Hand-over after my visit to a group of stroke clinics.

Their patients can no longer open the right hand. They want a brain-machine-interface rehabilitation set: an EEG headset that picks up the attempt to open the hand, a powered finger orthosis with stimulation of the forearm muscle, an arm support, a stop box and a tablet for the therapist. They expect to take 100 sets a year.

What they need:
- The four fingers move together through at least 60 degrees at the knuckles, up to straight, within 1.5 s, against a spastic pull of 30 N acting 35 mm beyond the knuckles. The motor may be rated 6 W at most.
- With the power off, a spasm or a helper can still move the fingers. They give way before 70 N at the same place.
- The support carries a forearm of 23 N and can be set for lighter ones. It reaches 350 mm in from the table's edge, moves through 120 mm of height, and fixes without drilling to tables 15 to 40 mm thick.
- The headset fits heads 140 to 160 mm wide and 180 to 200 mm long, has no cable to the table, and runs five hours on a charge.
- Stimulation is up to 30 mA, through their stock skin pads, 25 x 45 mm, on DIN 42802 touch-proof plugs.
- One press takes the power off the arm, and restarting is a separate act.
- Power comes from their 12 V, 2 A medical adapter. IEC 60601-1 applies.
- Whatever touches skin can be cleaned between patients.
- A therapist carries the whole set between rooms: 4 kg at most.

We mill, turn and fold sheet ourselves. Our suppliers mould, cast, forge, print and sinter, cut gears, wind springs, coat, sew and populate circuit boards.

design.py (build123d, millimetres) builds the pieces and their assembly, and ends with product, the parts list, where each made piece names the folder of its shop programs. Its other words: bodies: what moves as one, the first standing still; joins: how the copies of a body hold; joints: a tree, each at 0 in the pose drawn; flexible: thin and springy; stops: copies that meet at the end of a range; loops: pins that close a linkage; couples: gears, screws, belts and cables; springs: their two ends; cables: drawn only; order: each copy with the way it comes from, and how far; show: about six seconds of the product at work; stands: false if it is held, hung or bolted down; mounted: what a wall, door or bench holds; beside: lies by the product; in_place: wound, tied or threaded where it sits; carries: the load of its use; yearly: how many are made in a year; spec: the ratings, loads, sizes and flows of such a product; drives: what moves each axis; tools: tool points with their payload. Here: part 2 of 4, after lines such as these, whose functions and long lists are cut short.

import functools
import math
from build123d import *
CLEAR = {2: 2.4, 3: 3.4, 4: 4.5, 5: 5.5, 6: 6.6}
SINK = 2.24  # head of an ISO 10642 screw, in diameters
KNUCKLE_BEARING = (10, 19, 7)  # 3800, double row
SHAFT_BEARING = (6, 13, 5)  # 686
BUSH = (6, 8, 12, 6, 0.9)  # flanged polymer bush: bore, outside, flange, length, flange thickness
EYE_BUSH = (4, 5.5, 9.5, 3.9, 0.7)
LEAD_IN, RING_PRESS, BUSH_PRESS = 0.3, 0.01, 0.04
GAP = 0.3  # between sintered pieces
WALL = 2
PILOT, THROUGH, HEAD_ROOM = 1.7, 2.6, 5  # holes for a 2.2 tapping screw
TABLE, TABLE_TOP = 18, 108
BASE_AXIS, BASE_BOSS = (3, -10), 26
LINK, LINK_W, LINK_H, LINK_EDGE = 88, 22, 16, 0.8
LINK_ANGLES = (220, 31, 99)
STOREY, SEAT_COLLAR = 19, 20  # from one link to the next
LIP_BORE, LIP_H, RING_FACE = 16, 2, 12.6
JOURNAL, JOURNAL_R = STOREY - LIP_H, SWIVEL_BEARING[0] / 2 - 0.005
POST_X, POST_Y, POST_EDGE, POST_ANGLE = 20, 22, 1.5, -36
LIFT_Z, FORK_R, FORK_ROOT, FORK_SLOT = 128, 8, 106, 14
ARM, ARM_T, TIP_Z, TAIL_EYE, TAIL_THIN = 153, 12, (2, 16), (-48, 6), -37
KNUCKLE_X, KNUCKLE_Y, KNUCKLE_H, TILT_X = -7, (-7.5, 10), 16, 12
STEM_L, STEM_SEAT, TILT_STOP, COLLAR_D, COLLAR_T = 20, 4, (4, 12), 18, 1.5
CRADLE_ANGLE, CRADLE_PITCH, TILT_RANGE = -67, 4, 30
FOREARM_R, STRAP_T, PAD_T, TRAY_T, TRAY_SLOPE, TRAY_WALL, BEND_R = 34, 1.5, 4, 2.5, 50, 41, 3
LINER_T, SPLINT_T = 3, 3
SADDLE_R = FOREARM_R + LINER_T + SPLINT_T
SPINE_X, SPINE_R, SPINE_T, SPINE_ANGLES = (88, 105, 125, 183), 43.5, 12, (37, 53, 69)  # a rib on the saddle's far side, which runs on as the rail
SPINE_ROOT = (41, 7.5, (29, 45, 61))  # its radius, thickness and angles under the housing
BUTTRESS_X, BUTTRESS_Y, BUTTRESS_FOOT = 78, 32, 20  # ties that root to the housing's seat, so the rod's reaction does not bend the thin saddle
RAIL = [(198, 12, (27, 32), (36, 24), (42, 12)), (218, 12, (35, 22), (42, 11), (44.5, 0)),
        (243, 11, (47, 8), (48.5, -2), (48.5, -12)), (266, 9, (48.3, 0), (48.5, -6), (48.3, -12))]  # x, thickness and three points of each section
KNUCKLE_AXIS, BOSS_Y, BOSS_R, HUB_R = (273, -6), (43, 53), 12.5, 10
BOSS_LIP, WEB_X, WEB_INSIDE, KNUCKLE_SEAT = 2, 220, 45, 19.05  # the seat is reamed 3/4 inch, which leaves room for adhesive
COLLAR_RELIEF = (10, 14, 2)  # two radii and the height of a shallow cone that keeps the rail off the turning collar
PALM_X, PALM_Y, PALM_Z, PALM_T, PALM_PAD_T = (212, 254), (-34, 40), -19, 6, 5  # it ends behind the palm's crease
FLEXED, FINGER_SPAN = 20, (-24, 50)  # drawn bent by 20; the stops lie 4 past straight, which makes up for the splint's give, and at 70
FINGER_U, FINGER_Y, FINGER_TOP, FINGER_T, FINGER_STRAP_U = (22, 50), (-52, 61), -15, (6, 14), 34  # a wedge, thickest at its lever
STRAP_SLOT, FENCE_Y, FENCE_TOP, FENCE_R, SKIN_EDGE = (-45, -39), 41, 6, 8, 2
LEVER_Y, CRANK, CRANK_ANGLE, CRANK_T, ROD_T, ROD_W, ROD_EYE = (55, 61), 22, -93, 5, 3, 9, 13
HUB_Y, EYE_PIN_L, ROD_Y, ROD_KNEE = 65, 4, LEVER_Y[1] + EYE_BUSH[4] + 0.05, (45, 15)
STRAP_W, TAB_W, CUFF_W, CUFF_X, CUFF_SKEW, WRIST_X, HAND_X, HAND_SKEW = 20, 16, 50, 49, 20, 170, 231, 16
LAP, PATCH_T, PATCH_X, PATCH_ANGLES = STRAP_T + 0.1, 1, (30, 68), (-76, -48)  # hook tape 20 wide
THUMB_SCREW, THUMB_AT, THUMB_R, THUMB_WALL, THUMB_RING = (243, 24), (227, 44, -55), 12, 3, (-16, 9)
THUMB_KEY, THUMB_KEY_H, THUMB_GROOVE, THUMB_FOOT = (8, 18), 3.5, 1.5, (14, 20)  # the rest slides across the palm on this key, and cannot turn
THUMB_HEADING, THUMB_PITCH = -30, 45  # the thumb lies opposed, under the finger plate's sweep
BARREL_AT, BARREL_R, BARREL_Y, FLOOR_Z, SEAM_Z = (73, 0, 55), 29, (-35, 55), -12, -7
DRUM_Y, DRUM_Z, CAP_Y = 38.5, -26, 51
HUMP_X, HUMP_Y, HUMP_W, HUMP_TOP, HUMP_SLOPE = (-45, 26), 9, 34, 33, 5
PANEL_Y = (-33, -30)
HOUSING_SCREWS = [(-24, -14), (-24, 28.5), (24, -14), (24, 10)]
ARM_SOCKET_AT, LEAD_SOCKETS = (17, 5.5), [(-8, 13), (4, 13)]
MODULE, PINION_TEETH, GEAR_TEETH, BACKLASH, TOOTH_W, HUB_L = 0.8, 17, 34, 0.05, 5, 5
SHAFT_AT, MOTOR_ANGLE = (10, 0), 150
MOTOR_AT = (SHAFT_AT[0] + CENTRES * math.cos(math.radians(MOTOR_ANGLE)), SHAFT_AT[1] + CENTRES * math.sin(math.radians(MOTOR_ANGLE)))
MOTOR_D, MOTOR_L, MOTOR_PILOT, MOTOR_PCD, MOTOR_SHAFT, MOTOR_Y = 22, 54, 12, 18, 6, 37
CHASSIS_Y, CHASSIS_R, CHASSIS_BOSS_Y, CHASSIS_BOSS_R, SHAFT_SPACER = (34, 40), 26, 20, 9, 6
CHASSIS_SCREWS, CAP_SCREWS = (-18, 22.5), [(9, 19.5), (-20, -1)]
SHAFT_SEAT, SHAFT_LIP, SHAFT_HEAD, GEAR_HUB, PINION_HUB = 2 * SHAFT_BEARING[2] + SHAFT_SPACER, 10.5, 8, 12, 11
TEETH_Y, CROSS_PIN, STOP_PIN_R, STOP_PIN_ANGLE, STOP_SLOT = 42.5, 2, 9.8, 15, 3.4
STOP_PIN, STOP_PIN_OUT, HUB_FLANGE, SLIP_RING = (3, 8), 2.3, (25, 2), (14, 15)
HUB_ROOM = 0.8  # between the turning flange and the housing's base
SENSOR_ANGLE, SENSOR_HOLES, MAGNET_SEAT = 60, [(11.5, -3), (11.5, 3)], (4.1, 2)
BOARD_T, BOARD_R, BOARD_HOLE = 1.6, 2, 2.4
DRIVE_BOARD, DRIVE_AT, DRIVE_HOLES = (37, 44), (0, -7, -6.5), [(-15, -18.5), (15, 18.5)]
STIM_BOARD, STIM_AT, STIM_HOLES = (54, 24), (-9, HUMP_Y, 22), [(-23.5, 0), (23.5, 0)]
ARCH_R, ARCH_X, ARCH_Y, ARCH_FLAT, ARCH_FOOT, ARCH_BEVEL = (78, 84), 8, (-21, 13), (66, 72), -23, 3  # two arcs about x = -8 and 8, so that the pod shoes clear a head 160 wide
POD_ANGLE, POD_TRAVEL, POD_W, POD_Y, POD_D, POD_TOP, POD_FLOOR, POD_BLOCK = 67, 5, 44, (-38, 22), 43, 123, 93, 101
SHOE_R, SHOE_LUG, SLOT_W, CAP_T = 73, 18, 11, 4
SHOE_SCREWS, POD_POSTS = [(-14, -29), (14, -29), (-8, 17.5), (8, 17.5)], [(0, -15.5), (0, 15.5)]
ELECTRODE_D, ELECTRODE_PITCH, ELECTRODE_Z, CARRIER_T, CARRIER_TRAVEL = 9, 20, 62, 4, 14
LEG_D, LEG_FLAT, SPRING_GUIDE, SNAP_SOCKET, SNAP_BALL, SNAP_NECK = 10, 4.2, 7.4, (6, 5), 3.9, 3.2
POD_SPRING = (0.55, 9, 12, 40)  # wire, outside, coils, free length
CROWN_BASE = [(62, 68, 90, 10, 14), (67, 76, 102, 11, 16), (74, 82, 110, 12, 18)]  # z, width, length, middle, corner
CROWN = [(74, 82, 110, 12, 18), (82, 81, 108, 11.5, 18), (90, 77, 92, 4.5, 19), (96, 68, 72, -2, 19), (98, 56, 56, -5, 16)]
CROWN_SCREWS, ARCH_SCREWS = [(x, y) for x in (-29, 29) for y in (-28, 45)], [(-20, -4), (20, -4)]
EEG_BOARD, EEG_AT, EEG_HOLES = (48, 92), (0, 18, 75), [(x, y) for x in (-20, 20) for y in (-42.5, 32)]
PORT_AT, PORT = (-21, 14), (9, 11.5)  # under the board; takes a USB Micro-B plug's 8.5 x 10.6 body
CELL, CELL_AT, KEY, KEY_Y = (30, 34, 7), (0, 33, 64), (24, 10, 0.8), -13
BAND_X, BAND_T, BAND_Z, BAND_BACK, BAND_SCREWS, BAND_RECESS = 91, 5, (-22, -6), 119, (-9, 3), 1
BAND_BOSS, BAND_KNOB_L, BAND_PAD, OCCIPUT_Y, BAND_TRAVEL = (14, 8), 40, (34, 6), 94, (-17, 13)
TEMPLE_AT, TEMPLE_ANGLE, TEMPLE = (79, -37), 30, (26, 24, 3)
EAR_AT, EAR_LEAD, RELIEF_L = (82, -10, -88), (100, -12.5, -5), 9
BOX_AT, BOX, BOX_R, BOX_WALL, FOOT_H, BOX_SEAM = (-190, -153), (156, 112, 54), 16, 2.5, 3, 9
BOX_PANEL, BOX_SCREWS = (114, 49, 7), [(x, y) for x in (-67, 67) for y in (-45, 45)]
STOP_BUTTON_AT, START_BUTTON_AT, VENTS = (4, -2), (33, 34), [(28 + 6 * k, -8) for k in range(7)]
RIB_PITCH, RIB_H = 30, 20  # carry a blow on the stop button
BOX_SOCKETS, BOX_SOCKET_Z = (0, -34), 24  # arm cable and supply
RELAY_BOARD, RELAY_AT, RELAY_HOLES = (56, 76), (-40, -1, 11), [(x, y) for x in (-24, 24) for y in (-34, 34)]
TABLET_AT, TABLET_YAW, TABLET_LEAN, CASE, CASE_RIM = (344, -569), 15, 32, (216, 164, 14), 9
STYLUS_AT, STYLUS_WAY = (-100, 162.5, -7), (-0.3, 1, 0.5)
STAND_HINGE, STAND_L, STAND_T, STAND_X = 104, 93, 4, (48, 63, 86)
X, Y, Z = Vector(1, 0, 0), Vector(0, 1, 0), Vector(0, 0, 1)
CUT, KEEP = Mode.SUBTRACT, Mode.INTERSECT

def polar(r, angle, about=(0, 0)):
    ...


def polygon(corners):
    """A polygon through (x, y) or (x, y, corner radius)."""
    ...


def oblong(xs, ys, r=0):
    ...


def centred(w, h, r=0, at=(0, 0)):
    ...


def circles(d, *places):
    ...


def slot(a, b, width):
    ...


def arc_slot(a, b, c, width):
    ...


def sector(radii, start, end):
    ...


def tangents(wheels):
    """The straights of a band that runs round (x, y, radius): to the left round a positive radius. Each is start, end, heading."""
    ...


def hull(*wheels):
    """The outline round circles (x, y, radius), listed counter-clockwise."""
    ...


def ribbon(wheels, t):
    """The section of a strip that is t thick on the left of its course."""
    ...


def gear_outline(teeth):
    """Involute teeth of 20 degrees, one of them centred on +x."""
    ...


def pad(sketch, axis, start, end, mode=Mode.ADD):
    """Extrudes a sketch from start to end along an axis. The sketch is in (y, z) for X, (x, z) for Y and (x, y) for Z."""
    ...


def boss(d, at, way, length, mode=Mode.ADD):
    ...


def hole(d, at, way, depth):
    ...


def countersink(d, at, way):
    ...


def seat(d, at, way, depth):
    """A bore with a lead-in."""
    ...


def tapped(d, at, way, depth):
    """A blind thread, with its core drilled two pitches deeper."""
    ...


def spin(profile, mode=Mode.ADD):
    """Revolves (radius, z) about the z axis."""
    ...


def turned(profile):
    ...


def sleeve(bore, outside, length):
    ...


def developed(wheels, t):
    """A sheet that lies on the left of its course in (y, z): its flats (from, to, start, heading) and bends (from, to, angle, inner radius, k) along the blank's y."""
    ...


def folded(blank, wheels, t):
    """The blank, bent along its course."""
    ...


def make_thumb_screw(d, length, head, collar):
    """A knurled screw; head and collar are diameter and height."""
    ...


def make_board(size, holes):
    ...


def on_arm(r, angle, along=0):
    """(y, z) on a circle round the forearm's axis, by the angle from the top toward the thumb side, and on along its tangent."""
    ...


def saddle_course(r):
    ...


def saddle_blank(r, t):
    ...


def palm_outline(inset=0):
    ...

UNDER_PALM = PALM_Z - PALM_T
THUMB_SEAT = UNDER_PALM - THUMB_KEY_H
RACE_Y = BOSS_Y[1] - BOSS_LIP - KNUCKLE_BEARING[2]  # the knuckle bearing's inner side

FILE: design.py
def make_splint():
    with BuildPart() as part:
        inside, (bx, _, bz), (kx, kz) = FOREARM_R + LINER_T, BARREL_AT, KNUCKLE_AXIS
        rear, front = bx - 28, bx + 28
        pad(oblong((rear, front), (-20, 16), 5), Z, 30, bz + FLOOR_Z)
        pad(oblong((BUTTRESS_X, front), (0, BUTTRESS_Y), 5), Z, BUTTRESS_FOOT, bz + FLOOR_Z)
        pad(circles(10, *[(bx + x, y) for x, y in HOUSING_SCREWS]), Z, 20, bz + FLOOR_Z)
        hole(2 * inside + SPLINT_T, (0, 0, 0), X, 200)
        add(folded(saddle_blank(inside, SPLINT_T), saddle_course(inside), SPLINT_T))
        section = lambda x, t, *points: Pos(x, 0, 0) * Plane.YZ.location * arc_slot(*points, t)
        root, spine = ((t, *[on_arm(r, angle) for angle in angles]) for r, t, angles in (SPINE_ROOT, (SPINE_R, SPINE_T, SPINE_ANGLES)))
        loft([section(x, *row) for x, row in zip(SPINE_X, (root, root, spine, spine))], ruled=True)
        loft([section(*row) for row in [(SPINE_X[-1], *spine), *RAIL]])
        pad(circles(2 * BOSS_R, KNUCKLE_AXIS), Y, *BOSS_Y)
        with BuildPart() as palm:
            pad(palm_outline(), Z, UNDER_PALM, PALM_Z)
            fillet(palm.edges().filter_by(Plane.XY), SKIN_EDGE)
        inner, outer = PALM_Y[1] - 16, BOSS_Y[1] - 1
        pad(polygon([(inner, UNDER_PALM), (outer, UNDER_PALM, 9), (outer, kz), (WEB_INSIDE, kz), (WEB_INSIDE, PALM_Z, 4), (inner, PALM_Z)]), X, WEB_X, PALM_X[1] - SKIN_EDGE - 1)
        seat(KNUCKLE_SEAT, (kx, BOSS_Y[0], kz), Y, BOSS_Y[1] - BOSS_Y[0] - BOSS_LIP)
        add(Solid.make_cone(KNUCKLE_SEAT / 2, 0, 0.3 * KNUCKLE_SEAT, Plane((kx, BOSS_Y[1] - BOSS_LIP, kz), z_dir=Y)), mode=CUT)  # the drill's point
        hole(LIP_BORE, (kx, BOSS_Y[0], kz), Y, 12)
        add(Solid.make_cone(*COLLAR_RELIEF, Plane((kx, BOSS_Y[1], kz), z_dir=Y)), mode=CUT)
        for x, y in HOUSING_SCREWS:
            hole(CLEAR[3], (bx + x, y, 10), Z, 40)
            hole(6.4, (bx + x, y, 10), Z, bz + FLOOR_Z - 13)
        pad(centred(*THUMB_KEY, 1, THUMB_SCREW), Z, THUMB_SEAT, UNDER_PALM)
        hole(4, (*THUMB_SCREW, THUMB_SEAT), Z, PALM_Z - THUMB_SEAT)
    return part.part


def make_saddle_liner():
    return folded(saddle_blank(FOREARM_R, LINER_T), saddle_course(FOREARM_R), LINER_T)


def make_palm_pad():
    with BuildPart() as part:
        pad(palm_outline(1), Z, 0, PALM_PAD_T)
    return part.part


LEVER_PIN = polar(CRANK, CRANK_ANGLE + FLEXED)


def under_fingers(y):
    """The height of the finger plate's underside."""
    return FINGER_TOP - FINGER_T[0] - (FINGER_T[1] - FINGER_T[0]) * (y - FINGER_Y[0]) / (FINGER_Y[1] - FINGER_Y[0])


def make_finger_plate():
    """Its origin lies on the knuckle axis, and x runs along the fingers."""
    with BuildPart() as part:
        (u0, u1), (y0, y1), low = FINGER_U, FINGER_Y, under_fingers(FINGER_Y[1]) - 1
        root, strap = LEVER_Y[0] + 1, (FINGER_STRAP_U - TAB_W / 2 - 1, FINGER_STRAP_U + TAB_W / 2 + 1)
        wedge = polygon([(y0 - 1, under_fingers(y0 - 1)), (y1, under_fingers(y1), 3), (y1, FENCE_TOP, FENCE_R), (y0 - 1, FENCE_TOP)])
        pad(polygon([(u0, y0, 9), (u1 - 4, y0, 12), (u1, -22, 60), (u1, 24, 40), (strap[1] - 1, root), (u0, root)]), Z, low, FINGER_TOP)
        pad(wedge, X, u0 - 1, u1 + 1, KEEP)
        fillet([edge for face in part.faces().filter_by(lambda f: abs(f.normal_at().Z) > 0.9) for edge in face.edges() if edge.center().Y < root - 0.1], SKIN_EDGE)
        pad(wedge & oblong((FENCE_Y, y1 + 1), (low - 5, FENCE_TOP), 3), X, *strap)  # the fence beside the index finger
        pad(hull((0, 0, HUB_R), (*LEVER_PIN, 7), (strap[0] + 1, FINGER_TOP - 7, 5), (strap[0] + 1, FENCE_TOP - 13, 4)), Y, *LEVER_Y)
        pad(hull((0, 0, COLLAR_D / 2), (strap[0] - 6, FINGER_TOP + 3, 6)), Y, LEVER_Y[1], HUB_Y)
        pad(oblong(strap, STRAP_SLOT, 1), Z, low, FINGER_TOP, CUT)
        seat(KNUCKLE_BEARING[0] + GAP, (0, HUB_Y, 0), -Y, HUB_Y - LEVER_Y[0])
        hole(4, (LEVER_PIN[0], LEVER_Y[1], LEVER_PIN[1]), -Y, 6)
    return part.part


# The fingers load the hinge 50 to one side: the lever is clamped between two wide faces, and a double-row bearing takes the 3 Nm.
KNUCKLE_PIN_R, KNUCKLE_PIN_L, KNUCKLE_COLLAR_L = KNUCKLE_BEARING[0] / 2, HUB_Y - RACE_Y - 0.8, LEVER_Y[0] - BOSS_Y[1] + BOSS_LIP
KNUCKLE_PIN = [(0, 0), (KNUCKLE_PIN_R - 0.4, 0), (KNUCKLE_PIN_R, 0.4), (KNUCKLE_PIN_R, KNUCKLE_PIN_L), (COLLAR_D / 2, KNUCKLE_PIN_L), (COLLAR_D / 2, KNUCKLE_PIN_L + COLLAR_T),
               (0, KNUCKLE_PIN_L + COLLAR_T)]
COLLAR_BORE = KNUCKLE_BEARING[0] + 0.1
KNUCKLE_COLLAR = [(COLLAR_BORE / 2, 0), (RING_FACE / 2, 0), (RING_FACE / 2, KNUCKLE_COLLAR_L - COLLAR_T), (COLLAR_D / 2, KNUCKLE_COLLAR_L - COLLAR_T),
                  (COLLAR_D / 2, KNUCKLE_COLLAR_L), (COLLAR_BORE / 2, KNUCKLE_COLLAR_L)]


def make_knuckle_pin():
    with BuildPart() as part:
        spin(KNUCKLE_PIN)
        tapped(4, (0, 0, 0), Z, 9)
    return part.part


def make_knuckle_collar():
    return turned(KNUCKLE_COLLAR)


THUMB = Pos(*THUMB_AT) * Rot(0, 0, THUMB_HEADING) * Rot(0, THUMB_PITCH, 0)  # x runs along the thumb


def make_thumb_rest():
    """A trough over the thumb, which the strap closes."""
    with BuildPart() as part:
        (sx, sy), top, along = THUMB_SCREW, THUMB_SEAT + THUMB_GROOVE, THUMB * Pos(THUMB_RING[0], 0, 0) * Plane.YZ.location
        fin = (THUMB * Pos(THUMB_RING[0] + 3, 0, THUMB_R + 1)).position
        x, y = (size / 2 - 1 for size in THUMB_FOOT)
        pad(hull((sx - x, sy - y, 1), (sx + x, sy - y, 1), (sx + x, sy + y, 1), (fin.X, fin.Y, 5)), Z, THUMB_SEAT - THUMB_WALL, top)
        boss(8, fin, Z, top - fin.Z - 1)
        extrude(along * circles(2 * THUMB_R + 1, (0, 0)), THUMB_RING[1] - THUMB_RING[0], both=True, mode=CUT)
        extrude(along * sector((THUMB_R, THUMB_R + THUMB_WALL), -30, 210), THUMB_RING[1] - THUMB_RING[0])
        pad(centred(THUMB_KEY[0] + 2 * GAP, 2 * THUMB_FOOT[1], at=THUMB_SCREW), Z, THUMB_SEAT, top, CUT)
        pad(slot((sx, sy - 4), (sx, sy + 2), CLEAR[3]), Z, THUMB_SEAT - THUMB_WALL, top, CUT)
    return part.part


def over_saddle(angle, lift=0, r=12):
    """A small bend just outside the saddle's edge."""
    return (*on_arm(SADDLE_R + lift - r + 0.15, angle), -r)


def lapped(wheels, start, laps, tail):
    """The course of a strap that starts at an angle on its first wheel, goes round them all, runs on over itself round the first few, and ends in a straight tail."""
    y, z, r = wheels[0]
    outer = [(y, z, r - LAP) for y, z, r in wheels[:laps + 1]]
    end, _, heading = tangents(outer[-2:])[0]
    return [(*polar(2, start + 90, polar(-r, start, (y, z))), 0), *wheels, *outer[:-1], (*polar(tail, heading, end), 0)]


# The cuff is loop fabric, held on the saddle's far side by hook-and-loop dots and closed on the hook patch. The other straps are hook on one face and loop on the other, and close on themselves.
PATCH_R, THUMB_OUTSIDE = SADDLE_R + PATCH_T, THUMB_R + THUMB_WALL
CUFF_COURSE = [(*on_arm(SADDLE_R, 62, -2), 0), (0, 0, -SADDLE_R), over_saddle(86), (0, 0, -FOREARM_R), over_saddle(-86, PATCH_T), (0, 0, -PATCH_R), (*on_arm(PATCH_R + 6.5, -50), 6.5),
               (*on_arm(PATCH_R + 6.5, -70), 0)]
SPINE_WHEELS = [(*on_arm(SPINE_R, SPINE_ANGLES[0]), -SPINE_T / 2 - 0.1), (0, 0, -SPINE_R - SPINE_T / 2 - 0.05), (*on_arm(SPINE_R, SPINE_ANGLES[2]), -SPINE_T / 2 - 0.1)]
WRIST_COURSE = lapped([(-7, 17, -21), (0, 22.2, -18), *SPINE_WHEELS, over_saddle(86), (0, 12, -24)], 180, 2, 15)
HAND_COURSE = lapped([(-20, 18, -13), (17, -6, -26), (38, UNDER_PALM + 5, -5), (-48.5, UNDER_PALM + 6, -6), (-24.5, 3, -30), (-36, 24, -8)], 88, 2, 8)  # seen from the fingers
FINGER_COURSE = lapped([(-22, FENCE_TOP - 19, -19), (FINGER_Y[1] - FENCE_R, FENCE_TOP - FENCE_R, -FENCE_R), *[(y, under_fingers(y) + 3, -3) for y in (FINGER_Y[1] - 3, STRAP_SLOT[1])]], 125, 1, 80)
THUMB_COURSE = [(-THUMB_OUTSIDE, -2, 0), (0, 0, -THUMB_OUTSIDE), (0, -6, -11), (0, 0, -THUMB_OUTSIDE - LAP), (THUMB_OUTSIDE + LAP, -52, 0)]


def strap_blank(wheels, width=STRAP_W, tab=False):
    """A strap with a round pull tab, or with square ends."""
    end, r = developed(wheels, STRAP_T)[0][-1][1], (width / 2 - 1) * tab
    return polygon([(-width / 2, 0), (width / 2, 0), (width / 2, end, r), (-width / 2, end, r)])


def cuff_blank():
    """A shallow bow, so that the strap leans forward under the forearm."""
    end = developed(CUFF_COURSE, STRAP_T)[0][-1][1]
    with BuildSketch() as sketch:
        with BuildLine():
            for side in (-1, 1):
                ThreePointArc((side * CUFF_W / 2 - 6, 0), (side * CUFF_W / 2 + CUFF_SKEW, end / 2), (side * CUFF_W / 2 - 6, end))
            for v in (0, end):
                Line((-CUFF_W / 2 - 6, v), (CUFF_W / 2 - 6, v))
        make_face()
    return sketch.sketch


def make_cuff_strap():
    return folded(cuff_blank(), CUFF_COURSE, STRAP_T)


def make_hook_patch():
    with BuildPart() as part:
        pad(sector((SADDLE_R, PATCH_R), 90 - PATCH_ANGLES[1], 90 - PATCH_ANGLES[0]), X, *PATCH_X)
    return part.part


def make_wrist_strap():
    return folded(strap_blank(WRIST_COURSE), WRIST_COURSE, STRAP_T)


def make_hand_strap():
    return folded(strap_blank(HAND_COURSE), HAND_COURSE, STRAP_T)


def make_finger_strap():
    return folded(strap_blank(FINGER_COURSE, TAB_W, True), FINGER_COURSE, STRAP_T)


def make_thumb_strap():
    return folded(strap_blank(THUMB_COURSE, TAB_W, True), THUMB_COURSE, STRAP_T)


CRANK_AXIS = (BARREL_AT[0] + SHAFT_AT[0], BARREL_AT[2] + SHAFT_AT[1])
ROD = math.dist(CRANK_AXIS, KNUCKLE_AXIS)
ROD_ANGLE = math.degrees(math.atan2(KNUCKLE_AXIS[1] - CRANK_AXIS[1], KNUCKLE_AXIS[0] - CRANK_AXIS[0]))


def rod_outline():
    """A dog-leg, which keeps the rod low beside the wrist."""
    (x, y), r = ROD_KNEE, 60
    return hull((0, 0, ROD_EYE / 2), (x, y - r, ROD_W / 2 - r), (ROD, 0, ROD_EYE / 2), (x, y - r, ROD_W / 2 + r))


def make_link_rod():
    with BuildPart() as part:
        pad(rod_outline(), Z, 0, ROD_T)
        pad(circles(EYE_BUSH[1], (0, 0), (ROD, 0)), Z, 0, ROD_T, CUT)
    return part.part


CRANK_HUB = 14


def crank_outline():
    return hull((0, 0, CRANK_HUB / 2), (CRANK, 0, 5))


def make_crank():
    with BuildPart() as part:
        pad(crank_outline(), Z, 0, CRANK_T)
        seat(SHAFT_BEARING[0], (0, 0, CRANK_T), -Z, CRANK_T)
        hole(3, (CRANK, 0, 0), Z, CRANK_T)
        hole(CROSS_PIN, (0, -CRANK_HUB, CRANK_T / 2), Y, 2 * CRANK_HUB)
    return part.part


# ================================================================ forearm housing
def dee(inset):
    r = BARREL_R - inset
    return hull((0, 0, r), (-r, FLOOR_Z + inset, 0), (r, FLOOR_Z + inset, 0))


def drum(inset):
    r = BARREL_R - inset
    with BuildSketch() as sketch:
        with BuildLine():
            ThreePointArc((r, 0), (0, r), (-r, 0))
            ThreePointArc((-r, SEAM_Z), (0, DRUM_Z + inset), (r, SEAM_Z))
            for x in (-r, r):
                Line((x, 0), (x, SEAM_Z))
        make_face()
    return sketch.sketch


@functools.cache
def housing_body(inset):
    """The housing's skin, or with an inset the room inside it, which is open toward the panel."""
    with BuildPart() as hump:
        ends = [(HUMP_X[0] + HUMP_W / 2, HUMP_Y), (HUMP_X[1] - HUMP_W / 2, HUMP_Y)]
        pad(slot(*ends, HUMP_W - 2 * inset), Z, FLOOR_Z + inset, 50)
        split(bisect_by=Plane(Pos(0, 0, HUMP_TOP - inset) * Rot(0, HUMP_SLOPE, 0)), keep=Keep.BOTTOM)
        fillet(hump.faces().sort_by(Axis.Z)[-1].edges(), 4 - inset)
    with BuildPart() as part:
        pad(drum(inset), Y, DRUM_Y + inset, BARREL_Y[1] - inset)
        fillet(part.faces().sort_by(Axis.Y)[-1].edges(), 3.5 - inset)
        pad(dee(inset), Y, BARREL_Y[0] - inset, DRUM_Y + inset)
        if not inset:
            fillet(part.faces().sort_by(Axis.Y)[0].edges(), 1)
        add(hump.part)
    return part.part


def housing_shell(*bosses):
    """The wall, with bosses (sketch, from z, to z) standing inside it and the ribs that hold the panel."""
    with BuildPart() as room:
        add(housing_body(WALL))
        for sketch, start, end in bosses:
            pad(sketch, Z, start, end, CUT)
    add(housing_body(0))
    add(room.part, mode=CUT)
    for y in (PANEL_Y[0] - GAP - 1.2, PANEL_Y[1] + GAP):
        pad(dee(WALL - 0.5) - dee(WALL + 1.2), Y, y, y + 1.2)


def make_housing_base():
    with BuildPart() as part:
        floor, feet = FLOOR_Z + WALL, [(x, sum(CHASSIS_Y) / 2) for x in CHASSIS_SCREWS]
        housing_shell((circles(8.4, *HOUSING_SCREWS), floor, SEAM_Z), (circles(8.6, *feet), DRUM_Z, floor))
        pad(oblong((-60, 60), (-60, CAP_Y)), Z, -40, SEAM_Z, KEEP)
        for x in (WALL - BARREL_R + GAP + 0.6, BARREL_R - WALL - GAP - 0.6):  # lips that locate the cover
            pad(centred(1.2, 8, at=(x, -23.5)), Z, floor, SEAM_Z + 2)
        boards = [(DRIVE_AT[0] + x, DRIVE_AT[1] + y) for x, y in DRIVE_HOLES]
        pad(circles(5.4, *boards), Z, floor, DRIVE_AT[2])
        pad(circles(PILOT, *boards), Z, FLOOR_Z, DRIVE_AT[2], CUT)
        pad(circles(CLEAR[3], *HOUSING_SCREWS, *feet), Z, FLOOR_Z, SEAM_Z, CUT)
        pad(circles(6.4, *feet), Z, DRUM_Z, FLOOR_Z, CUT)
        pad(circles(HUB_FLANGE[0] + 2 * HUB_ROOM, SHAFT_AT), Y, TEETH_Y - HUB_FLANGE[1] - HUB_ROOM, TEETH_Y, CUT)
    return part.part


def make_housing_cover():
    with BuildPart() as part:
        boards = [(STIM_AT[0] + x, STIM_AT[1] + y) for x, y in STIM_HOLES]
        housing_shell((circles(8.4, *HOUSING_SCREWS) + [centred(4, 8.4, at=(x * 1.1, y)) for x, y in HOUSING_SCREWS], SEAM_Z, 2), (circles(5.4, *boards), STIM_AT[2] + BOARD_T, 50))
        pad(oblong((-60, 60), (-60, CAP_Y)), Z, SEAM_Z, 60, KEEP)
        pad(circles(4, *HOUSING_SCREWS), Z, SEAM_Z, 0, CUT)
        pad(circles(PILOT, *boards), Z, STIM_AT[2], STIM_AT[2] + 7.2, CUT)
    return part.part


def make_drum_cap():
    with BuildPart() as part:
        add(housing_body(0))
        add(housing_body(WALL), mode=CUT)
        pad(centred(80, 80), Y, CAP_Y, BARREL_Y[1], KEEP)
        pad(drum(WALL + GAP) - drum(WALL + GAP + 1.2), Y, CAP_Y - 2, BARREL_Y[1] - 1)
        pad(circles(7, *CAP_SCREWS), Y, CHASSIS_Y[1], BARREL_Y[1] - 1)
        for x, z in CAP_SCREWS:
            hole(CLEAR[3], (x, BARREL_Y[1], z), -Y, 20)
            countersink(SINK * 3, (x, BARREL_Y[1], z), -Y)
        hole(SHAFT_BEARING[0] + 1, (SHAFT_AT[0], BARREL_Y[1], SHAFT_AT[1]), -Y, 3)
    return part.part


def make_end_panel():
    with BuildPart() as part:
        pad(dee(WALL + GAP), Y, *PANEL_Y)
        pad(circles(9.2, ARM_SOCKET_AT), Y, *PANEL_Y, CUT)
        pad(circles(6.2, *LEAD_SOCKETS), Y, *PANEL_Y, CUT)
    return part.part


MOTOR_SCREWS = [polar(MOTOR_PCD / 2, a, MOTOR_AT) for a in (90, 210, 270)]
SENSOR_SCREWS = [polar(t, SENSOR_ANGLE + 90, polar(s, SENSOR_ANGLE, SHAFT_AT)) for s, t in SENSOR_HOLES]
PIN_Z = TOOTH_W + HUB_L / 2  # the cross pins of pinion and clutch hub
STOP_PIN_AT = polar(STOP_PIN_R, STOP_PIN_ANGLE, SHAFT_AT)
STOP_ARC = [polar(STOP_PIN_R, a) for a in (-FINGER_SPAN[0] - 1.2, 0, 1.2 - FINGER_SPAN[1])]


def chassis_outline():
    return hull((0, 0, CHASSIS_R), (2 - CHASSIS_R, FLOOR_Z + WALL + 2, 2), (CHASSIS_R - 2, FLOOR_Z + WALL + 2, 2))


def chassis_boss():
    return hull((*SHAFT_AT, CHASSIS_BOSS_R), (*polar(SENSOR_HOLES[0][0], SENSOR_ANGLE, SHAFT_AT), 6))


def make_chassis():
    with BuildPart() as part:
        back, face = CHASSIS_Y
        pad(chassis_outline(), Y, back, face)
        pad(chassis_boss(), Y, CHASSIS_BOSS_Y, back)
        seat(SHAFT_BEARING[1] - RING_PRESS, (SHAFT_AT[0], face, SHAFT_AT[1]), -Y, SHAFT_SEAT)
        pad(circles(SHAFT_LIP, SHAFT_AT), Y, CHASSIS_BOSS_Y, face, CUT)
        pad(circles(MOTOR_D + 2 * GAP, MOTOR_AT), Y, back, MOTOR_Y, CUT)
        seat(MOTOR_PILOT, (MOTOR_AT[0], MOTOR_Y, MOTOR_AT[1]), Y, face - MOTOR_Y)
        pad(circles(CLEAR[2], *MOTOR_SCREWS), Y, back, face, CUT)
        pad(circles(3, *CAP_SCREWS), Y, back, face, CUT)
        pad(circles(STOP_PIN[0], STOP_PIN_AT), Y, back - 0.5, face, CUT)
        for x, z in SENSOR_SCREWS:
            tapped(2, (x, CHASSIS_BOSS_Y, z), Y, 5)
        for x in CHASSIS_SCREWS:
            tapped(3, (x, (back + face) / 2, FLOOR_Z + WALL), Z, 5)
    return part.part


def make_gearmotor():
    """Its face is z = 0."""
    with BuildPart() as part:
        r = MOTOR_D / 2
        spin([(0, -MOTOR_L), (r, -MOTOR_L, 1), (r, -30.5), (r - 0.4, -30), (r, -29.5), (r, 0), (MOTOR_PILOT / 2 - 0.02, 0), (MOTOR_PILOT / 2 - 0.02, 2), (0, 2)])
        hole(MOTOR_SHAFT + 0.05, (0, 0, 2), -Z, 10)
        for x, y in MOTOR_SCREWS:
            hole(2, (x - MOTOR_AT[0], MOTOR_AT[1] - y, 0), -Z, 5)
        for x in (-7, 7):
            pad(centred(0.6, 2, at=(x, 0)), Z, -MOTOR_L - 2, -MOTOR_L)
    return part.part


def make_motor_shaft():
    with BuildPart() as part:
        pin = TEETH_Y + PIN_Z - MOTOR_Y
        boss(MOTOR_SHAFT - 0.01, (0, 0, -8), Z, 8 + pin + HUB_L / 2)
        hole(CROSS_PIN, (-MOTOR_SHAFT, 0, pin), X, 2 * MOTOR_SHAFT)
    return part.part


def make_pinion():
    with BuildPart() as part:
        pad(gear_outline(PINION_TEETH), Z, 0, TOOTH_W)
        boss(PINION_HUB, (0, 0, TOOTH_W), Z, HUB_L)
        hole(MOTOR_SHAFT, (0, 0, 0), Z, TOOTH_W + HUB_L)
        hole(CROSS_PIN, (-PINION_HUB, 0, PIN_Z), X, 2 * PINION_HUB)
    return part.part


def make_gear():
    with BuildPart() as part:
        pad(gear_outline(GEAR_TEETH), Z, 0, TOOTH_W)
        seat(SLIP_RING[1], (0, 0, 0), Z, TOOTH_W)
    return part.part


HUB_NOSE = CHASSIS_Y[1] - TEETH_Y  # bears on the inner ring
CLUTCH_HUB = [(0, HUB_NOSE), (SHAFT_HEAD / 2, HUB_NOSE), (SHAFT_HEAD / 2, -HUB_FLANGE[1]), (HUB_FLANGE[0] / 2, -HUB_FLANGE[1]), (HUB_FLANGE[0] / 2, 0), (SLIP_RING[0] / 2, 0),
              (SLIP_RING[0] / 2, TOOTH_W - LEAD_IN), (SLIP_RING[0] / 2 - LEAD_IN, TOOTH_W), (GEAR_HUB / 2, TOOTH_W), (GEAR_HUB / 2, TOOTH_W + HUB_L), (0, TOOTH_W + HUB_L)]


def make_clutch_hub():
    """The gear drives it through the tolerance ring. Stops and angle sensor are on this side of the ring, so a slip loses neither.

    Gear and ring lie between its flange and a washer, which the ends of its cross pin hold.
    """
    with BuildPart() as part:
        spin(CLUTCH_HUB)
        hole(SHAFT_BEARING[0], (0, 0, TOOTH_W + HUB_L), -Z, 20)
        hole(CROSS_PIN, (0, -GEAR_HUB, PIN_Z), Y, 2 * GEAR_HUB)
        pad(arc_slot(*STOP_ARC, STOP_SLOT), Z, HUB_NOSE, 0, CUT)
    return part.part


def make_tolerance_ring():
    return turned(sleeve(SLIP_RING[0] - BUSH_PRESS, SLIP_RING[1] + BUSH_PRESS, TOOTH_W))


SHAFT_Y = CHASSIS_Y[1] - SHAFT_SEAT  # the shaft's head bears on the inner ring here
SHAFT_L, SHAFT_HEAD_L, SHAFT_R = LEVER_Y[1] - SHAFT_Y, 4, SHAFT_BEARING[0] / 2
CRANK_SHAFT = [(0, -SHAFT_HEAD_L), (SHAFT_HEAD / 2, -SHAFT_HEAD_L), (SHAFT_HEAD / 2, 0), (SHAFT_R, 0), (SHAFT_R, SHAFT_SEAT), (SHAFT_R - 0.005, SHAFT_SEAT + 1),
               (SHAFT_R - 0.005, SHAFT_L - 0.3), (SHAFT_R - 0.3, SHAFT_L), (0, SHAFT_L)]
SHAFT_PINS = [(TEETH_Y + PIN_Z - SHAFT_Y, 90 - STOP_PIN_ANGLE), (SHAFT_L - CRANK_T / 2, 90 - CRANK_ANGLE)]  # place and direction of each cross pin
BEARING_SPACER = sleeve(SHAFT_LIP, SHAFT_BEARING[1] - 0.1, SHAFT_SPACER)


def make_crank_shaft():
    with BuildPart() as part:
        spin(CRANK_SHAFT)
        hole(MAGNET_SEAT[0], (0, 0, -SHAFT_HEAD_L), Z, MAGNET_SEAT[1])
        for z, angle in SHAFT_PINS:
            hole(CROSS_PIN, (*polar(-5, angle), z), (*polar(1, angle), 0), 10)
    return part.part


def make_bearing_spacer():
    return turned(BEARING_SPACER)

def make_angle_sensor():
    """A small module on two spacers; z = 0 is their foot, and the chip faces the magnet."""
    with BuildPart() as part:
        pad(oblong((-5, 14.5), (-5.8, 5.8), 2), Z, -4, -2.6)
        pad(centred(5, 4), Z, -2.6, -1)
        pad(circles(4, *SENSOR_HOLES), Z, -2.6, 0)
        pad(circles(2.2, *SENSOR_HOLES), Z, -4, 0, CUT)
    return part.part


def make_drive_board():
    return make_board(DRIVE_BOARD, DRIVE_HOLES)


def make_stimulator_board():
    return make_board(STIM_BOARD, STIM_HOLES)


def make_socket(thread, flange, depth, bore):
    """A panel socket; z = 0 is the panel's outer face."""
    return turned([(0, -depth), (thread / 2 - 1, -depth), (thread / 2, 2 - depth), (thread / 2, 0), (flange / 2, 0), (flange / 2, 1.5, 0.5), (bore / 2, 1.5), (bore / 2, -5), (0, -5)])


def make_socket_nut(thread, flats):
    with BuildPart() as part:
        pad(polygon([polar(flats / math.sqrt(3), 60 * k) for k in range(6)]), Z, 0, 2)
        hole(thread, (0, 0, 0), Z, 2)
    return part.part


PLUG_L, BOOT_L, LEAD_PLUG_L = 27, 22, 22


def make_arm_plug():
    return turned([(0, -5), (3.5, -5), (3.5, 1.5), (6, 1.5), (6, 15), (5.2, 16), (5.2, 19), (6, 19.5), (6, 22), (5, 23), (5, PLUG_L), (0, PLUG_L)])


def make_plug_boot():
    return turned([(0, 0), (5, 0), (4.8, 6), (3, BOOT_L), (0, BOOT_L)])


def make_lead_plug():
    return turned([(0, -5), (1.5, -5), (1.5, 1.5), (2.8, 1.5), (2.8, 13, 2), (1.6, 16), (1.2, LEAD_PLUG_L), (0, LEAD_PLUG_L)])


def make_skin_pad():
    """25 x 45, curved to the forearm, with its snap stud on top."""
    with BuildPart() as part:
        half = math.degrees(12.5 / FOREARM_R)
        pad(sector((FOREARM_R - 1.5, FOREARM_R - 0.1), 90 - half, 90 + half), X, -22.5, 22.5)
        boss(3.5, (0, 0, FOREARM_R - 1), Z, 4.5)
    return part.part


def make_pad_clip():
    with BuildPart() as part:
        pad(hull((0, 0, 6), (0, -16, 1.5)), Z, 0, 3.5)
        hole(3.5, (0, 0, 0), Z, 3.5)
        pad(oblong((-1, 1), (0, 7)), Z, 0, 3.5, CUT)
    return part.part


# ================================================================ headset
SLOT_ANGLE = math.degrees(math.asin(SHOE_LUG / ARCH_R[0])) + POD_TRAVEL
BAND_MID = sum(BAND_Z) / 2
ARCH_END = math.degrees(math.asin(-4 / ARCH_R[0]))


def make_head_arch():
    with BuildPart() as part:
        (r0, r1), (y0, y1), (z0, z1), out = ARCH_R, ARCH_Y, ARCH_FLAT, Pos(ARCH_X, 0, 0)
        section = polygon([(r0, y0), (r1 - ARCH_BEVEL, y0), (r1, y0 + ARCH_BEVEL), (r1, y1, 1), (r0, y1)])
        revolve(out * Rot(0, -ARCH_END, 0) * section, Axis((ARCH_X, 0, 0), -Y), 90 - ARCH_END)
        pad(oblong((0, 100), (-50, 50)), Z, z1, 100, CUT)
        pad(oblong((0, ARCH_X + math.sqrt(r0 ** 2 - z0 ** 2)), ARCH_Y), Z, z0, z1)
        pad(out * sector((r0 - 1, r1 + 1), 90 - POD_ANGLE - SLOT_ANGLE, 90 - POD_ANGLE + SLOT_ANGLE), Y, -SLOT_W / 2, SLOT_W / 2, CUT)
        pad(oblong((-16, 10), (ARCH_FOOT, 0), 4), X, ARCH_X + r0 - 1, BAND_X)
        pad(out * polygon([(r0 + 2, -5), (104, -5, 5), (109, 9, 1.5), (104, 9, 1.5), (101, 2, 3), (r0 + 2, 2)]), Y, -29, 6)  # finger tab
        for y in BAND_SCREWS:
            hole(4, (BAND_X, y, BAND_MID), -X, 6)
        hole(2.5, EAR_LEAD, Z, 9)
        pad(oblong((ARCH_X + r1 - 2.5, EAR_LEAD[0]), (-14, -11)), Z, -2.5, 3, CUT)
        pad(out * sector((r1 - 2.5, r1 + 1), 0, 70), Y, -14, -11, CUT)  # wire groove
        pad(oblong((0, ARCH_X + 46), (-14, -11)), Z, z1 - 2.5, z1, CUT)
        hole(PILOT, (*ARCH_SCREWS[1], z0), Z, z1 - z0)
        mirror(about=Plane.YZ)
    return part.part


def make_rear_band():
    with BuildPart() as part:
        front = polar(TEMPLE[0] / 2 - 5, -90 - TEMPLE_ANGLE, TEMPLE_AT)
        course = [(0, BAND_BACK, 0), (2, BAND_BACK - 45, -45), (BAND_X - 90, 16, -90), (BAND_X - 14, -17, -14), (*front, 0)]
        pad(ribbon(course, BAND_T), Z, *BAND_Z)
        temple = Pos(*TEMPLE_AT, BAND_MID) * Rot(0, 0, -TEMPLE_ANGLE) * Plane.YZ.location
        extrude(temple * centred(*TEMPLE[:2], 4), TEMPLE[2] / 2, both=True)
        for y in BAND_SCREWS:
            pad(slot((y - 2.5, BAND_MID), (y + 2.5, BAND_MID), CLEAR[3]), X, BAND_X - 1, BAND_X + BAND_T + 1, CUT)
        pad(oblong((BAND_SCREWS[0] - 6.5, BAND_SCREWS[1] + 6.5), (BAND_MID - 4.5, BAND_MID + 4.5), 3), X, BAND_X + BAND_T - BAND_RECESS, BAND_X + BAND_T + 1, CUT)
        mirror(about=Plane.YZ)
        boss(BAND_BOSS[0], (0, BAND_BACK, BAND_MID), Y, BAND_BOSS[1])
        hole(7, (0, BAND_BACK - 1, BAND_MID), Y, BAND_BOSS[1] + 1)
    return part.part


def make_band_knob():
    """Its screw draws the headset back until the temple pads grip."""
    with BuildPart() as part:
        add(make_thumb_screw(6, BAND_KNOB_L, (24, 6), (12, 4)))
        boss(4.06, (0, 0, -BAND_KNOB_L), -Z, 4)
    return part.part


def make_band_pad():
    d, t = BAND_PAD
    return turned([(2, 0), (6, 0), (d / 2, t - 2), (d / 2, t), (0, t), (0, 4), (2, 4)])


def make_occiput_pad():
    with BuildPart() as part:
        pad(circles(BAND_PAD[0], (0, 0)), Z, 0, PALM_PAD_T)
    return part.part


def make_strain_relief():
    return turned([(0.65, -RELIEF_L), (1.4, -RELIEF_L), (2, -3), (2, 0), (1.28, 0), (1.28, 2.4), (0.65, 2.4)])


def make_temple_pad():
    with BuildPart() as part:
        pad(centred(*TEMPLE[:2], 4), Z, 0, PALM_PAD_T)
    return part.part


CROWN_PAD = (56, 40, 10)


def make_crown_pad():
    with BuildPart() as part:
        pad(centred(*CROWN_PAD), Z, 0, LINER_T)
    return part.part


@functools.cache
def crown_body(upper, inset):
    rows = CROWN if upper else CROWN_BASE
    squeeze = lambda z: z - inset * (z - rows[0][0]) / (rows[-1][0] - rows[0][0]) if upper else z + inset * (rows[-1][0] - z) / (rows[-1][0] - rows[0][0])
    with BuildPart() as part:
        loft([Pos(0, 0, squeeze(z)) * centred(w - 2.4 * inset, l - 2.4 * inset, r - inset, (0, y)) for z, w, l, y, r in rows])
    return part.part


def make_crown_base():
    with BuildPart() as part:
        floor, rim = CROWN_BASE[0][0], CROWN_BASE[-1][0]
        boards = [(EEG_AT[0] + x, EEG_AT[1] + y) for x, y in EEG_HOLES]
        add(crown_body(False, 0))
        add(crown_body(False, WALL), mode=CUT)
        pad(circles(7.4, *CROWN_SCREWS), Z, floor + 1, rim)
        pad(circles(5.4, *boards), Z, floor + 1, EEG_AT[2])
        pad(circles(12, *ARCH_SCREWS), Z, floor + 1, ARCH_FLAT[0])
        port = (EEG_AT[0] + PORT_AT[0], EEG_AT[1] + PORT_AT[1])  # on the scalp's side, so the headset cannot be charged while it is worn
        pad(centred(PORT[0] + 2.4, PORT[1] + 2.4, 3, port), Z, floor + 1, EEG_AT[2] - 3)
        pad(centred(*PORT, 2, port), Z, floor, rim, CUT)
        pad(oblong((-50, 50), (ARCH_Y[0] - GAP, ARCH_Y[1] + GAP)), Z, ARCH_FLAT[0], 80, CUT)
        pad(circles(THROUGH, *CROWN_SCREWS), Z, floor, rim, CUT)
        pad(circles(HEAD_ROOM, *CROWN_SCREWS), Z, floor, rim - 3, CUT)
        pad(circles(THROUGH, *ARCH_SCREWS), Z, floor, rim, CUT)
        pad(circles(HEAD_ROOM, *ARCH_SCREWS), Z, floor, floor + 2.5, CUT)
        pad(circles(PILOT, *boards), Z, EEG_AT[2] - 6, EEG_AT[2], CUT)
    return part.part


def make_crown_cover():
    with BuildPart() as part:
        rim, top = CROWN[0][0], CROWN[-1][0]
        add(crown_body(True, 0))
        with BuildPart(mode=CUT):
            add(crown_body(True, WALL))
            pad(circles(6, *CROWN_SCREWS), Z, rim, top, CUT)
        for side in (-1, 1):
            pad(oblong(sorted((side * 38.8, side * 40.8)), ARCH_Y), Z, ARCH_FLAT[1] + GAP, rim + 2)
        pad(circles(PILOT, *CROWN_SCREWS), Z, rim, rim + 7.5, CUT)
        pad(centred(KEY[0] + 0.4, KEY[1] + 0.4, 3, (0, KEY_Y)), Z, top - KEY[2], top, CUT)
        pad(centred(8, 4.5, 1, (0, KEY_Y + 1)), Z, top - 4, top, CUT)  # passes the key's plug
    return part.part


def make_power_key():
    with BuildPart() as part:
        pad(centred(*KEY[:2], 3), Z, 0, KEY[2])
        pad(circles(6, (-6, 0)), Z, KEY[2], KEY[2] + 0.4)
        pad(circles(2.5, (2, 0), (8, 0)), Z, KEY[2] - 0.3, KEY[2], CUT)
    return part.part


def make_eeg_board():
    return make_board(EEG_BOARD, EEG_HOLES)


def make_cell():
    with BuildPart() as part:
        pad(centred(CELL[0], CELL[2], 2, (0, CELL[2] / 2)), Y, -CELL[1] / 2, CELL[1] / 2)
    return part.part


LEGS = [(-ELECTRODE_PITCH / 2, 0), (ELECTRODE_PITCH / 2, 0)]
KNOB_WAY, KNOB_L = Vector(0, -1, 1).normalized(), 16
KNOB_TIP = Vector(0, ARCH_Y[0] + ARCH_BEVEL / 2, ARCH_R[1] - ARCH_BEVEL / 2)
POD_UNDER, POD_BORE, SHOE_SEAT = ARCH_R[1] + GAP, POD_D - 2 * WALL, 77.5
CARRIER_TOP = POD_FLOOR + CARRIER_T
GUIDE_Z = CARRIER_TOP + 2 + CARRIER_TRAVEL  # the cap's guides end here, and stop the carriers


def leg_section(play=0):
    """The flat keeps a carrier from turning."""
    return circles(LEG_D + 2 * play, (0, 0)) & oblong((-LEG_D, LEG_D), (-LEG_D, LEG_FLAT + play))


def pod_plan(inset):
    x, (y0, y1) = POD_W / 2 - inset, POD_Y
    return polygon([(-x, y0 + inset, 4), (x, y0 + inset, 4), (x, y1, 14), (-x, y1, 14)])


def make_pod_shoe():
    """Pod pieces stand on the centre of their own arc, with z along the pod's axis."""
    with BuildPart() as part:
        pad(sector((SHOE_R, POD_UNDER), 60, 120), Y, *POD_Y)
        pad(pod_plan(1), Z, 0, 100, KEEP)
        pad(sector((ARCH_R[0] - GAP, 90), 50, 130), Y, ARCH_Y[0] - GAP, ARCH_Y[1] + GAP, CUT)
        lug = SLOT_ANGLE - POD_TRAVEL
        for a in (90 - lug, 90 + lug - 1.7):
            pad(sector((SHOE_R + 1, ARCH_R[1] - 1), a, a + 1.7), Y, GAP - SLOT_W / 2, SLOT_W / 2 - GAP)
        pad(circles(LEG_D + 1, *LEGS), Z, 60, 90, CUT)
        pad(circles(THROUGH, *SHOE_SCREWS), Z, 60, 90, CUT)
        pad(circles(HEAD_ROOM, *SHOE_SCREWS), Z, 60, SHOE_SEAT, CUT)
        hole(3.6, KNOB_TIP - KNOB_WAY, KNOB_WAY, 10)
    return part.part


def make_pod_body():
    with BuildPart() as part:
        pad(pod_plan(0), Z, 75, POD_BLOCK)
        pad(polygon([(POD_Y[0], 70), (30, 70), (30, POD_BLOCK), (-POD_D / 2, POD_BLOCK, 4), (POD_Y[0], POD_BLOCK + POD_Y[0] + POD_D / 2, 2)]), X, -30, 30, KEEP)
        boss(POD_D, (0, 0, POD_FLOOR), Z, POD_TOP - POD_FLOOR)
        hole(2 * POD_UNDER, (0, -50, 0), Y, 100)
        hole(POD_BORE, (0, 0, POD_FLOOR), Z, 50)
        for at in LEGS:
            pad(Pos(*at) * leg_section(GAP), Z, 70, POD_FLOOR, CUT)
        pad(circles(PILOT, *SHOE_SCREWS), Z, 70, 91, CUT)
        pad(circles(THROUGH, *POD_POSTS), Z, 70, POD_FLOOR, CUT)
        pad(circles(HEAD_ROOM, *POD_POSTS), Z, 70, POD_FLOOR - 3, CUT)
        hole(3.5, (7, -12.5, 70), Z, 25)  # electrode wires
        hole(CLEAR[3], KNOB_TIP, KNOB_WAY, 30)
        hole(4, KNOB_TIP + KNOB_WAY * 6.5, KNOB_WAY, 20)
    return part.part


def make_pod_cap():
    with BuildPart() as part:
        r, top = POD_D / 2 + 0.5, POD_TOP + CAP_T
        spin([(0, POD_TOP), (r, POD_TOP, 0.6), (r, top, 2), (0, top)])
        spin([(x, z + POD_TOP - 2) for x, z in sleeve(POD_BORE - 3, POD_BORE - 2 * GAP, 2)])
        pad(circles(5.4, *POD_POSTS), Z, POD_FLOOR, POD_TOP)
        pad(circles(SPRING_GUIDE, *LEGS), Z, GUIDE_Z, POD_TOP)
        pad(circles(PILOT, *POD_POSTS), Z, POD_FLOOR, POD_FLOOR + 8, CUT)
        pad(circles(3 + 2 * GAP, *LEGS), Z, GUIDE_Z, top, CUT)
    return part.part


def make_electrode_carrier():
    """One for each electrode, with its own spring: the pod's axis is not square to the scalp."""
    with BuildPart() as part:
        pad(leg_section(), Z, ELECTRODE_Z, POD_FLOOR)
        boss(LEG_D + 3, (0, 0, POD_FLOOR), Z, CARRIER_T)
        boss(SPRING_GUIDE, (0, 0, CARRIER_TOP), Z, GUIDE_Z - CARRIER_TRAVEL - CARRIER_TOP)
        boss(3, (0, 0, CARRIER_TOP), Z, GUIDE_Z + 3 - CARRIER_TOP)
        hole(SNAP_SOCKET[0] + 0.1, (0, 0, ELECTRODE_Z), Z, SNAP_SOCKET[1])
        hole(3, (0, 0, ELECTRODE_Z), Z, CARRIER_TOP - 1 - ELECTRODE_Z)  # wire
        hole(2, (0, 0, POD_FLOOR + CARRIER_T / 2), -Y, LEG_D)
    return part.part


def make_electrode_socket():
    """A press stud's socket; the wire is soldered to its back."""
    (d, h), lip, room = SNAP_SOCKET, SNAP_NECK / 2 + 0.02, SNAP_BALL / 2 + 0.4
    return turned([(lip + 0.4, 0), (d / 2, 0), (d / 2, h), (0, h), (0, h - 1), (room, h - 1), (room, 1), (lip, 1), (lip, 0.5)])


def make_electrode():
    with BuildPart() as part:
        spin([(0, -1.5), (ELECTRODE_D / 2, -1.5), (ELECTRODE_D / 2, 0), (SNAP_NECK / 2, 0), (SNAP_NECK / 2, 1), (SNAP_BALL / 2, 1.4), (SNAP_BALL / 2, 3.4, 1.2), (0, 3.4)])
        pad(circles(1.6, *[polar(3, 60 * k) for k in range(6)]), Z, -4, -1.5)
    return part.part


POD_SPRING_FITTED = POD_TOP - CARRIER_TOP  # it presses with 1.6 N, and with 3 N at the end of the travel


def make_pod_spring():
    return turned(sleeve(POD_SPRING[1] - 2 * POD_SPRING[0], POD_SPRING[1], POD_SPRING_FITTED))


def make_ear_clip():
    with BuildPart() as part:
        pad(polygon([(-4, 7), (-4, -2), (-1.5, -10), (1.5, -10), (4, -2), (4, 7), (1.5, 7), (1.5, -2), (-1.5, -2), (-1.5, 7)]), Y, -3, 3)
        for x in (-4, 1.5):
            boss(ELECTRODE_D, (x, 0, 5), X, 2.5)
    return part.part


# ================================================================ stop box
def box_plan(inset=0):
    return centred(BOX[0] - 2 * inset, BOX[1] - 2 * inset, BOX_R - inset)


def panel_outline(inset):
    w, top, r = BOX_PANEL[0] / 2 - inset, BOX_PANEL[1] - inset, BOX_PANEL[2] - inset
    return polygon([(-w, BOX_SEAM), (w, BOX_SEAM), (w, top, r), (-w, top, r)])


def make_box_shell():
    with BuildPart() as part:
        top, front = BOX[2], -BOX[1] / 2
        pad(box_plan(), Z, BOX_SEAM, top)
        fillet(part.faces().sort_by(Axis.Z)[-1].edges(), 2.5)
        pad(box_plan(BOX_WALL), Z, BOX_SEAM, top - BOX_WALL, CUT)
        pad(circles(9, *BOX_SCREWS), Z, BOX_SEAM, top - 1)
        for side in (-1, 1):
            pad(centred(BOX[0] - 2, BOX_WALL, at=(0, STOP_BUTTON_AT[1] + side * RIB_PITCH / 2)), Z, top - RIB_H, top - 1)
        pad(circles(4, *BOX_SCREWS), Z, BOX_SEAM, BOX_SEAM + 9, CUT)
        pad(panel_outline(-2.4), Y, front + 1, front + 6.4)
        pad(panel_outline(0), Y, front, front + 2.3, CUT)
        pad(panel_outline(-1.2), Y, front + 2.3, front + 4.6, CUT)
        pad(panel_outline(3), Y, front, front + 7, CUT)
        pad(circles(16.2, STOP_BUTTON_AT, START_BUTTON_AT), Z, top - BOX_WALL, top, CUT)
        for at in VENTS:
            pad(centred(3, 5, 1, at), Z, top - BOX_WALL, top, CUT)
        for x, d in zip(BOX_SOCKETS, (9.2, 8.2)):
            hole(d, (x, -front, BOX_SOCKET_Z), -Y, BOX_WALL)
    return part.part


def make_box_panel():
    with BuildPart() as part:
        front = -BOX[1] / 2
        pad(panel_outline(0.6), Y, front, front + 2.6)
        pad(panel_outline(-0.9), Y, front + 2.6, front + 4.3)
    return part.part


def make_box_floor():
    with BuildPart() as part:
        boards = [(RELAY_AT[0] + x, RELAY_AT[1] + y) for x, y in RELAY_HOLES]
        pad(box_plan(), Z, FOOT_H, BOX_SEAM)
        fillet(part.faces().sort_by(Axis.Z)[0].edges(), 2)
        chamfer(part.faces().sort_by(Axis.Z)[-1].edges(), 0.5)
        pad(box_plan(5), Z, FOOT_H + BOX_WALL, BOX_SEAM, CUT)
        for x in (-1, 1):  # lips that locate the shell
            pad(centred(1.6, 70, at=(x * (BOX[0] / 2 - BOX_WALL - GAP - 0.8), 0)), Z, BOX_SEAM, BOX_SEAM + 2)
        pad(circles(11, *BOX_SCREWS), Z, FOOT_H + 1, BOX_SEAM)
        pad(circles(5.4, *boards), Z, FOOT_H + 1, RELAY_AT[2])
        pad(circles(PILOT, *boards), Z, RELAY_AT[2] - 6, RELAY_AT[2], CUT)
        pad(circles(CLEAR[3], *BOX_SCREWS), Z, FOOT_H, BOX_SEAM, CUT)
        pad(circles(6.4, *BOX_SCREWS), Z, FOOT_H, FOOT_H + 3, CUT)
    return part.part


def make_relay_board():
    return make_board(RELAY_BOARD, RELAY_HOLES)


STOP_STROKE = 3


def make_button_body(bezel, height):
    """A switch for a 16 panel hole; z = 0 is the panel's outer face."""
    with BuildPart() as part:
        spin([(0, -26), (7, -26), (7, -12), (8, -12), (8, 0), (bezel / 2, 0), (bezel / 2, height, 1), (5.05, height), (5.05, -2), (0, -2)])
        pad(circles(1.5, (-3, -3), (3, -3), (-3, 3), (3, 3)), Z, -31, -26)
    return part.part


def make_mushroom():
    return turned([(0, 1), (5, 1), (5, 9), (12.5, 9), (12.5, 12), (14, 13, 1), (14, 16.5, 2), (8, 18, 10), (0, 18)])


def make_start_cap():
    return turned([(0, -2), (5, -2), (5, 2), (7, 2), (7, 5, 1.5), (0, 5)])


def make_supply_jack():
    return turned([(0, -13), (3.25, -13), (3.25, -8), (4, -8), (4, 0), (5, 0), (5, 2), (2.85, 2), (2.85, -7), (1, -7), (1, 1), (0, 1)])


def make_foot():
    return turned([(0, -FOOT_H), (4.2, -FOOT_H), (5, 0), (0, 0)])


# ================================================================ tablet; y runs up its back, z out of it
def case_plan(inset):
    return oblong((inset - CASE[0] / 2, CASE[0] / 2 - inset), (inset, CASE[1] - inset), max(12 - inset, 3))


def make_tablet():
    with BuildPart() as part:
        pad(case_plan(4), Z, 2 - CASE[2], -4)
        hole(3, (0, CASE[1] - 16, -4), -Z, 0.5)
    return part.part


def make_tablet_case():
    with BuildPart() as part:
        w, h, t = CASE
        pad(case_plan(0), Z, -t, 0)
        chamfer(part.edges().filter_by(Plane.XY), 2)
        pad(case_plan(4), Z, 2 - t, -4, CUT)
        pad(case_plan(CASE_RIM), Z, -t, 0, CUT)
        pad(centred(42, 24, 4, (0, h - 15)), Z, -4, 1)
        pad(centred(32, 11, 3, (0, h - 17)), Z, -4, 1, CUT)
        pad(oblong((-24, 24), (h - 2, h + 4), 1), Z, -t + 2, -2)
        for y0, y1 in ((28, 76), (92, 104), (110, 120)):  # ports
            pad(oblong((y0, y1), (-11, -5), 2), X, -w / 2, 4 - w / 2, CUT)
        for x0, x1 in ((40, 52), (54, 66), (74, 94), (-88, -76)):  # keys
            pad(oblong((x0, x1), (-10, -4), 2), Y, h - 1, h + 1.2)
        hole(8, STYLUS_AT, STYLUS_WAY, 12)
    return part.part


def make_case_back():
    with BuildPart() as part:
        pad(case_plan(CASE_RIM), Z, -4, -1)
        pad(centred(42, 24, 4, (0, CASE[1] - 15)), Z, -4, 0, CUT)
        pad(circles(104, (0, 78)), Z, -1, 0.5)
        for side in (-1, 1):
            pad(centred(21, 10, 2, (side * sum(STAND_X[:2]) / 2, STAND_HINGE + 5.7)), Z, -1, 6)
            pad(centred(50, 16, 5, (side * 58, 138)), Z, -2, 0, CUT)
            pad(centred(5, 100, 2, (side * 86, 76)), Z, -1, 0)
        pad(circles(3, (92, 147), (92, 140)), Z, -4, 0, CUT)
    return part.part


def make_hand_loop():
    with BuildPart() as part:
        boss(66, (0, 84, 0.5), Z, 4)
        pad(ribbon([(-44, 1, 0), (-35, 6, -8), (35, 6, -8), (44, 1, 0)], 2.5), Y, 62, 94)
        pad(centred(94, 10, 3, (0, 78)), Z, 0.5, 3)
    return part.part


STAND_PIVOT = Vector(0, STAND_HINGE - 1, 3)
STAND_DROP = STAND_PIVOT.Y * math.cos(math.radians(TABLET_LEAN)) - (STAND_PIVOT.Z + 2) * math.sin(math.radians(TABLET_LEAN))
STAND_OPEN = TABLET_LEAN + math.degrees(math.acos(STAND_DROP / math.hypot(STAND_L, STAND_T / 2)) + math.atan(STAND_T / 2 / STAND_L))


def make_kickstand():
    """Its hinge is the x axis, and it hangs toward -y."""
    with BuildPart() as part:
        inner, outer, foot = STAND_X
        half = [(inner, 0), (outer, 0), (outer + 1, -68, 14), (foot, 6 - STAND_L, 4), (foot, -STAND_L, 2)]
        pad(polygon([*half, *[(-x, *rest) for x, *rest in half[::-1]], (-inner, -72, 44), (inner, -72, 44)]), Z, -STAND_T / 2, STAND_T / 2)
        pad(polygon([(-28, -STAND_L + 2), (28, -STAND_L + 2), (18, -76), (-18, -76)]), Z, STAND_T / 2 - 0.8, STAND_T, CUT)
        for side in (-1, 1):
            root = (Rot(STAND_OPEN, 0, 0) * Pos(0, 20 - STAND_PIVOT.Y, -2.5)).position
            pad(slot((-42, -1), (root.Y, root.Z), 3), X, side * 52, side * 59)
    return part.part


def make_stylus_holder():
    return turned([(0, 0), (4.02, 0), (4.02, 16, 2), (0, 16)])


def make_charge_plug():
    with BuildPart() as part:
        pad(oblong((-6, 6), (-3, 3), 2), X, -16, 4)
    return part.part


# ================================================================ places
def facing(at, way, x=None):
    """A place whose z points that way."""
    return Plane(at, x_dir=x, z_dir=way).location


def across(x, y, z, angle=0):
    """A place whose z points to the thumb side, and whose x rises by angle from the forearm's."""
    return Pos(x, y, z) * Rot(-90, 0, 0) * Rot(0, 0, -angle)


FLIP = Rot(180, 0, 0)
DESK = Pos(0, 0, TABLE_TOP)
LINKS = [DESK * Pos(*BASE_AXIS, STOREY) * Rot(0, 0, LINK_ANGLES[0])]
for turn in (LINK_ANGLES[1] - LINK_ANGLES[0], LINK_ANGLES[2] - LINK_ANGLES[1]):
    LINKS.append(LINKS[-1] * Pos(LINK, 0, STOREY) * Rot(0, 0, turn))
POST = LINKS[-1] * Pos(LINK, 0, STOREY) * Rot(0, 0, POST_ANGLE - LINK_ANGLES[2])
SWIVELS = [place * Pos(0, 0, -JOURNAL) for place in (*LINKS, POST)]  # the lower end of each pin
LIFT = POST * Pos(0, 0, LIFT_Z)
KNUCKLE = LIFT * Pos(ARM, 0, TIP_Z[0] - 1) * Rot(0, 0, CRADLE_ANGLE - POST_ANGLE)
TILT = KNUCKLE * Pos(TILT_X, KNUCKLE_Y[1] + BUSH[4] + COLLAR_T, -KNUCKLE_H / 2)
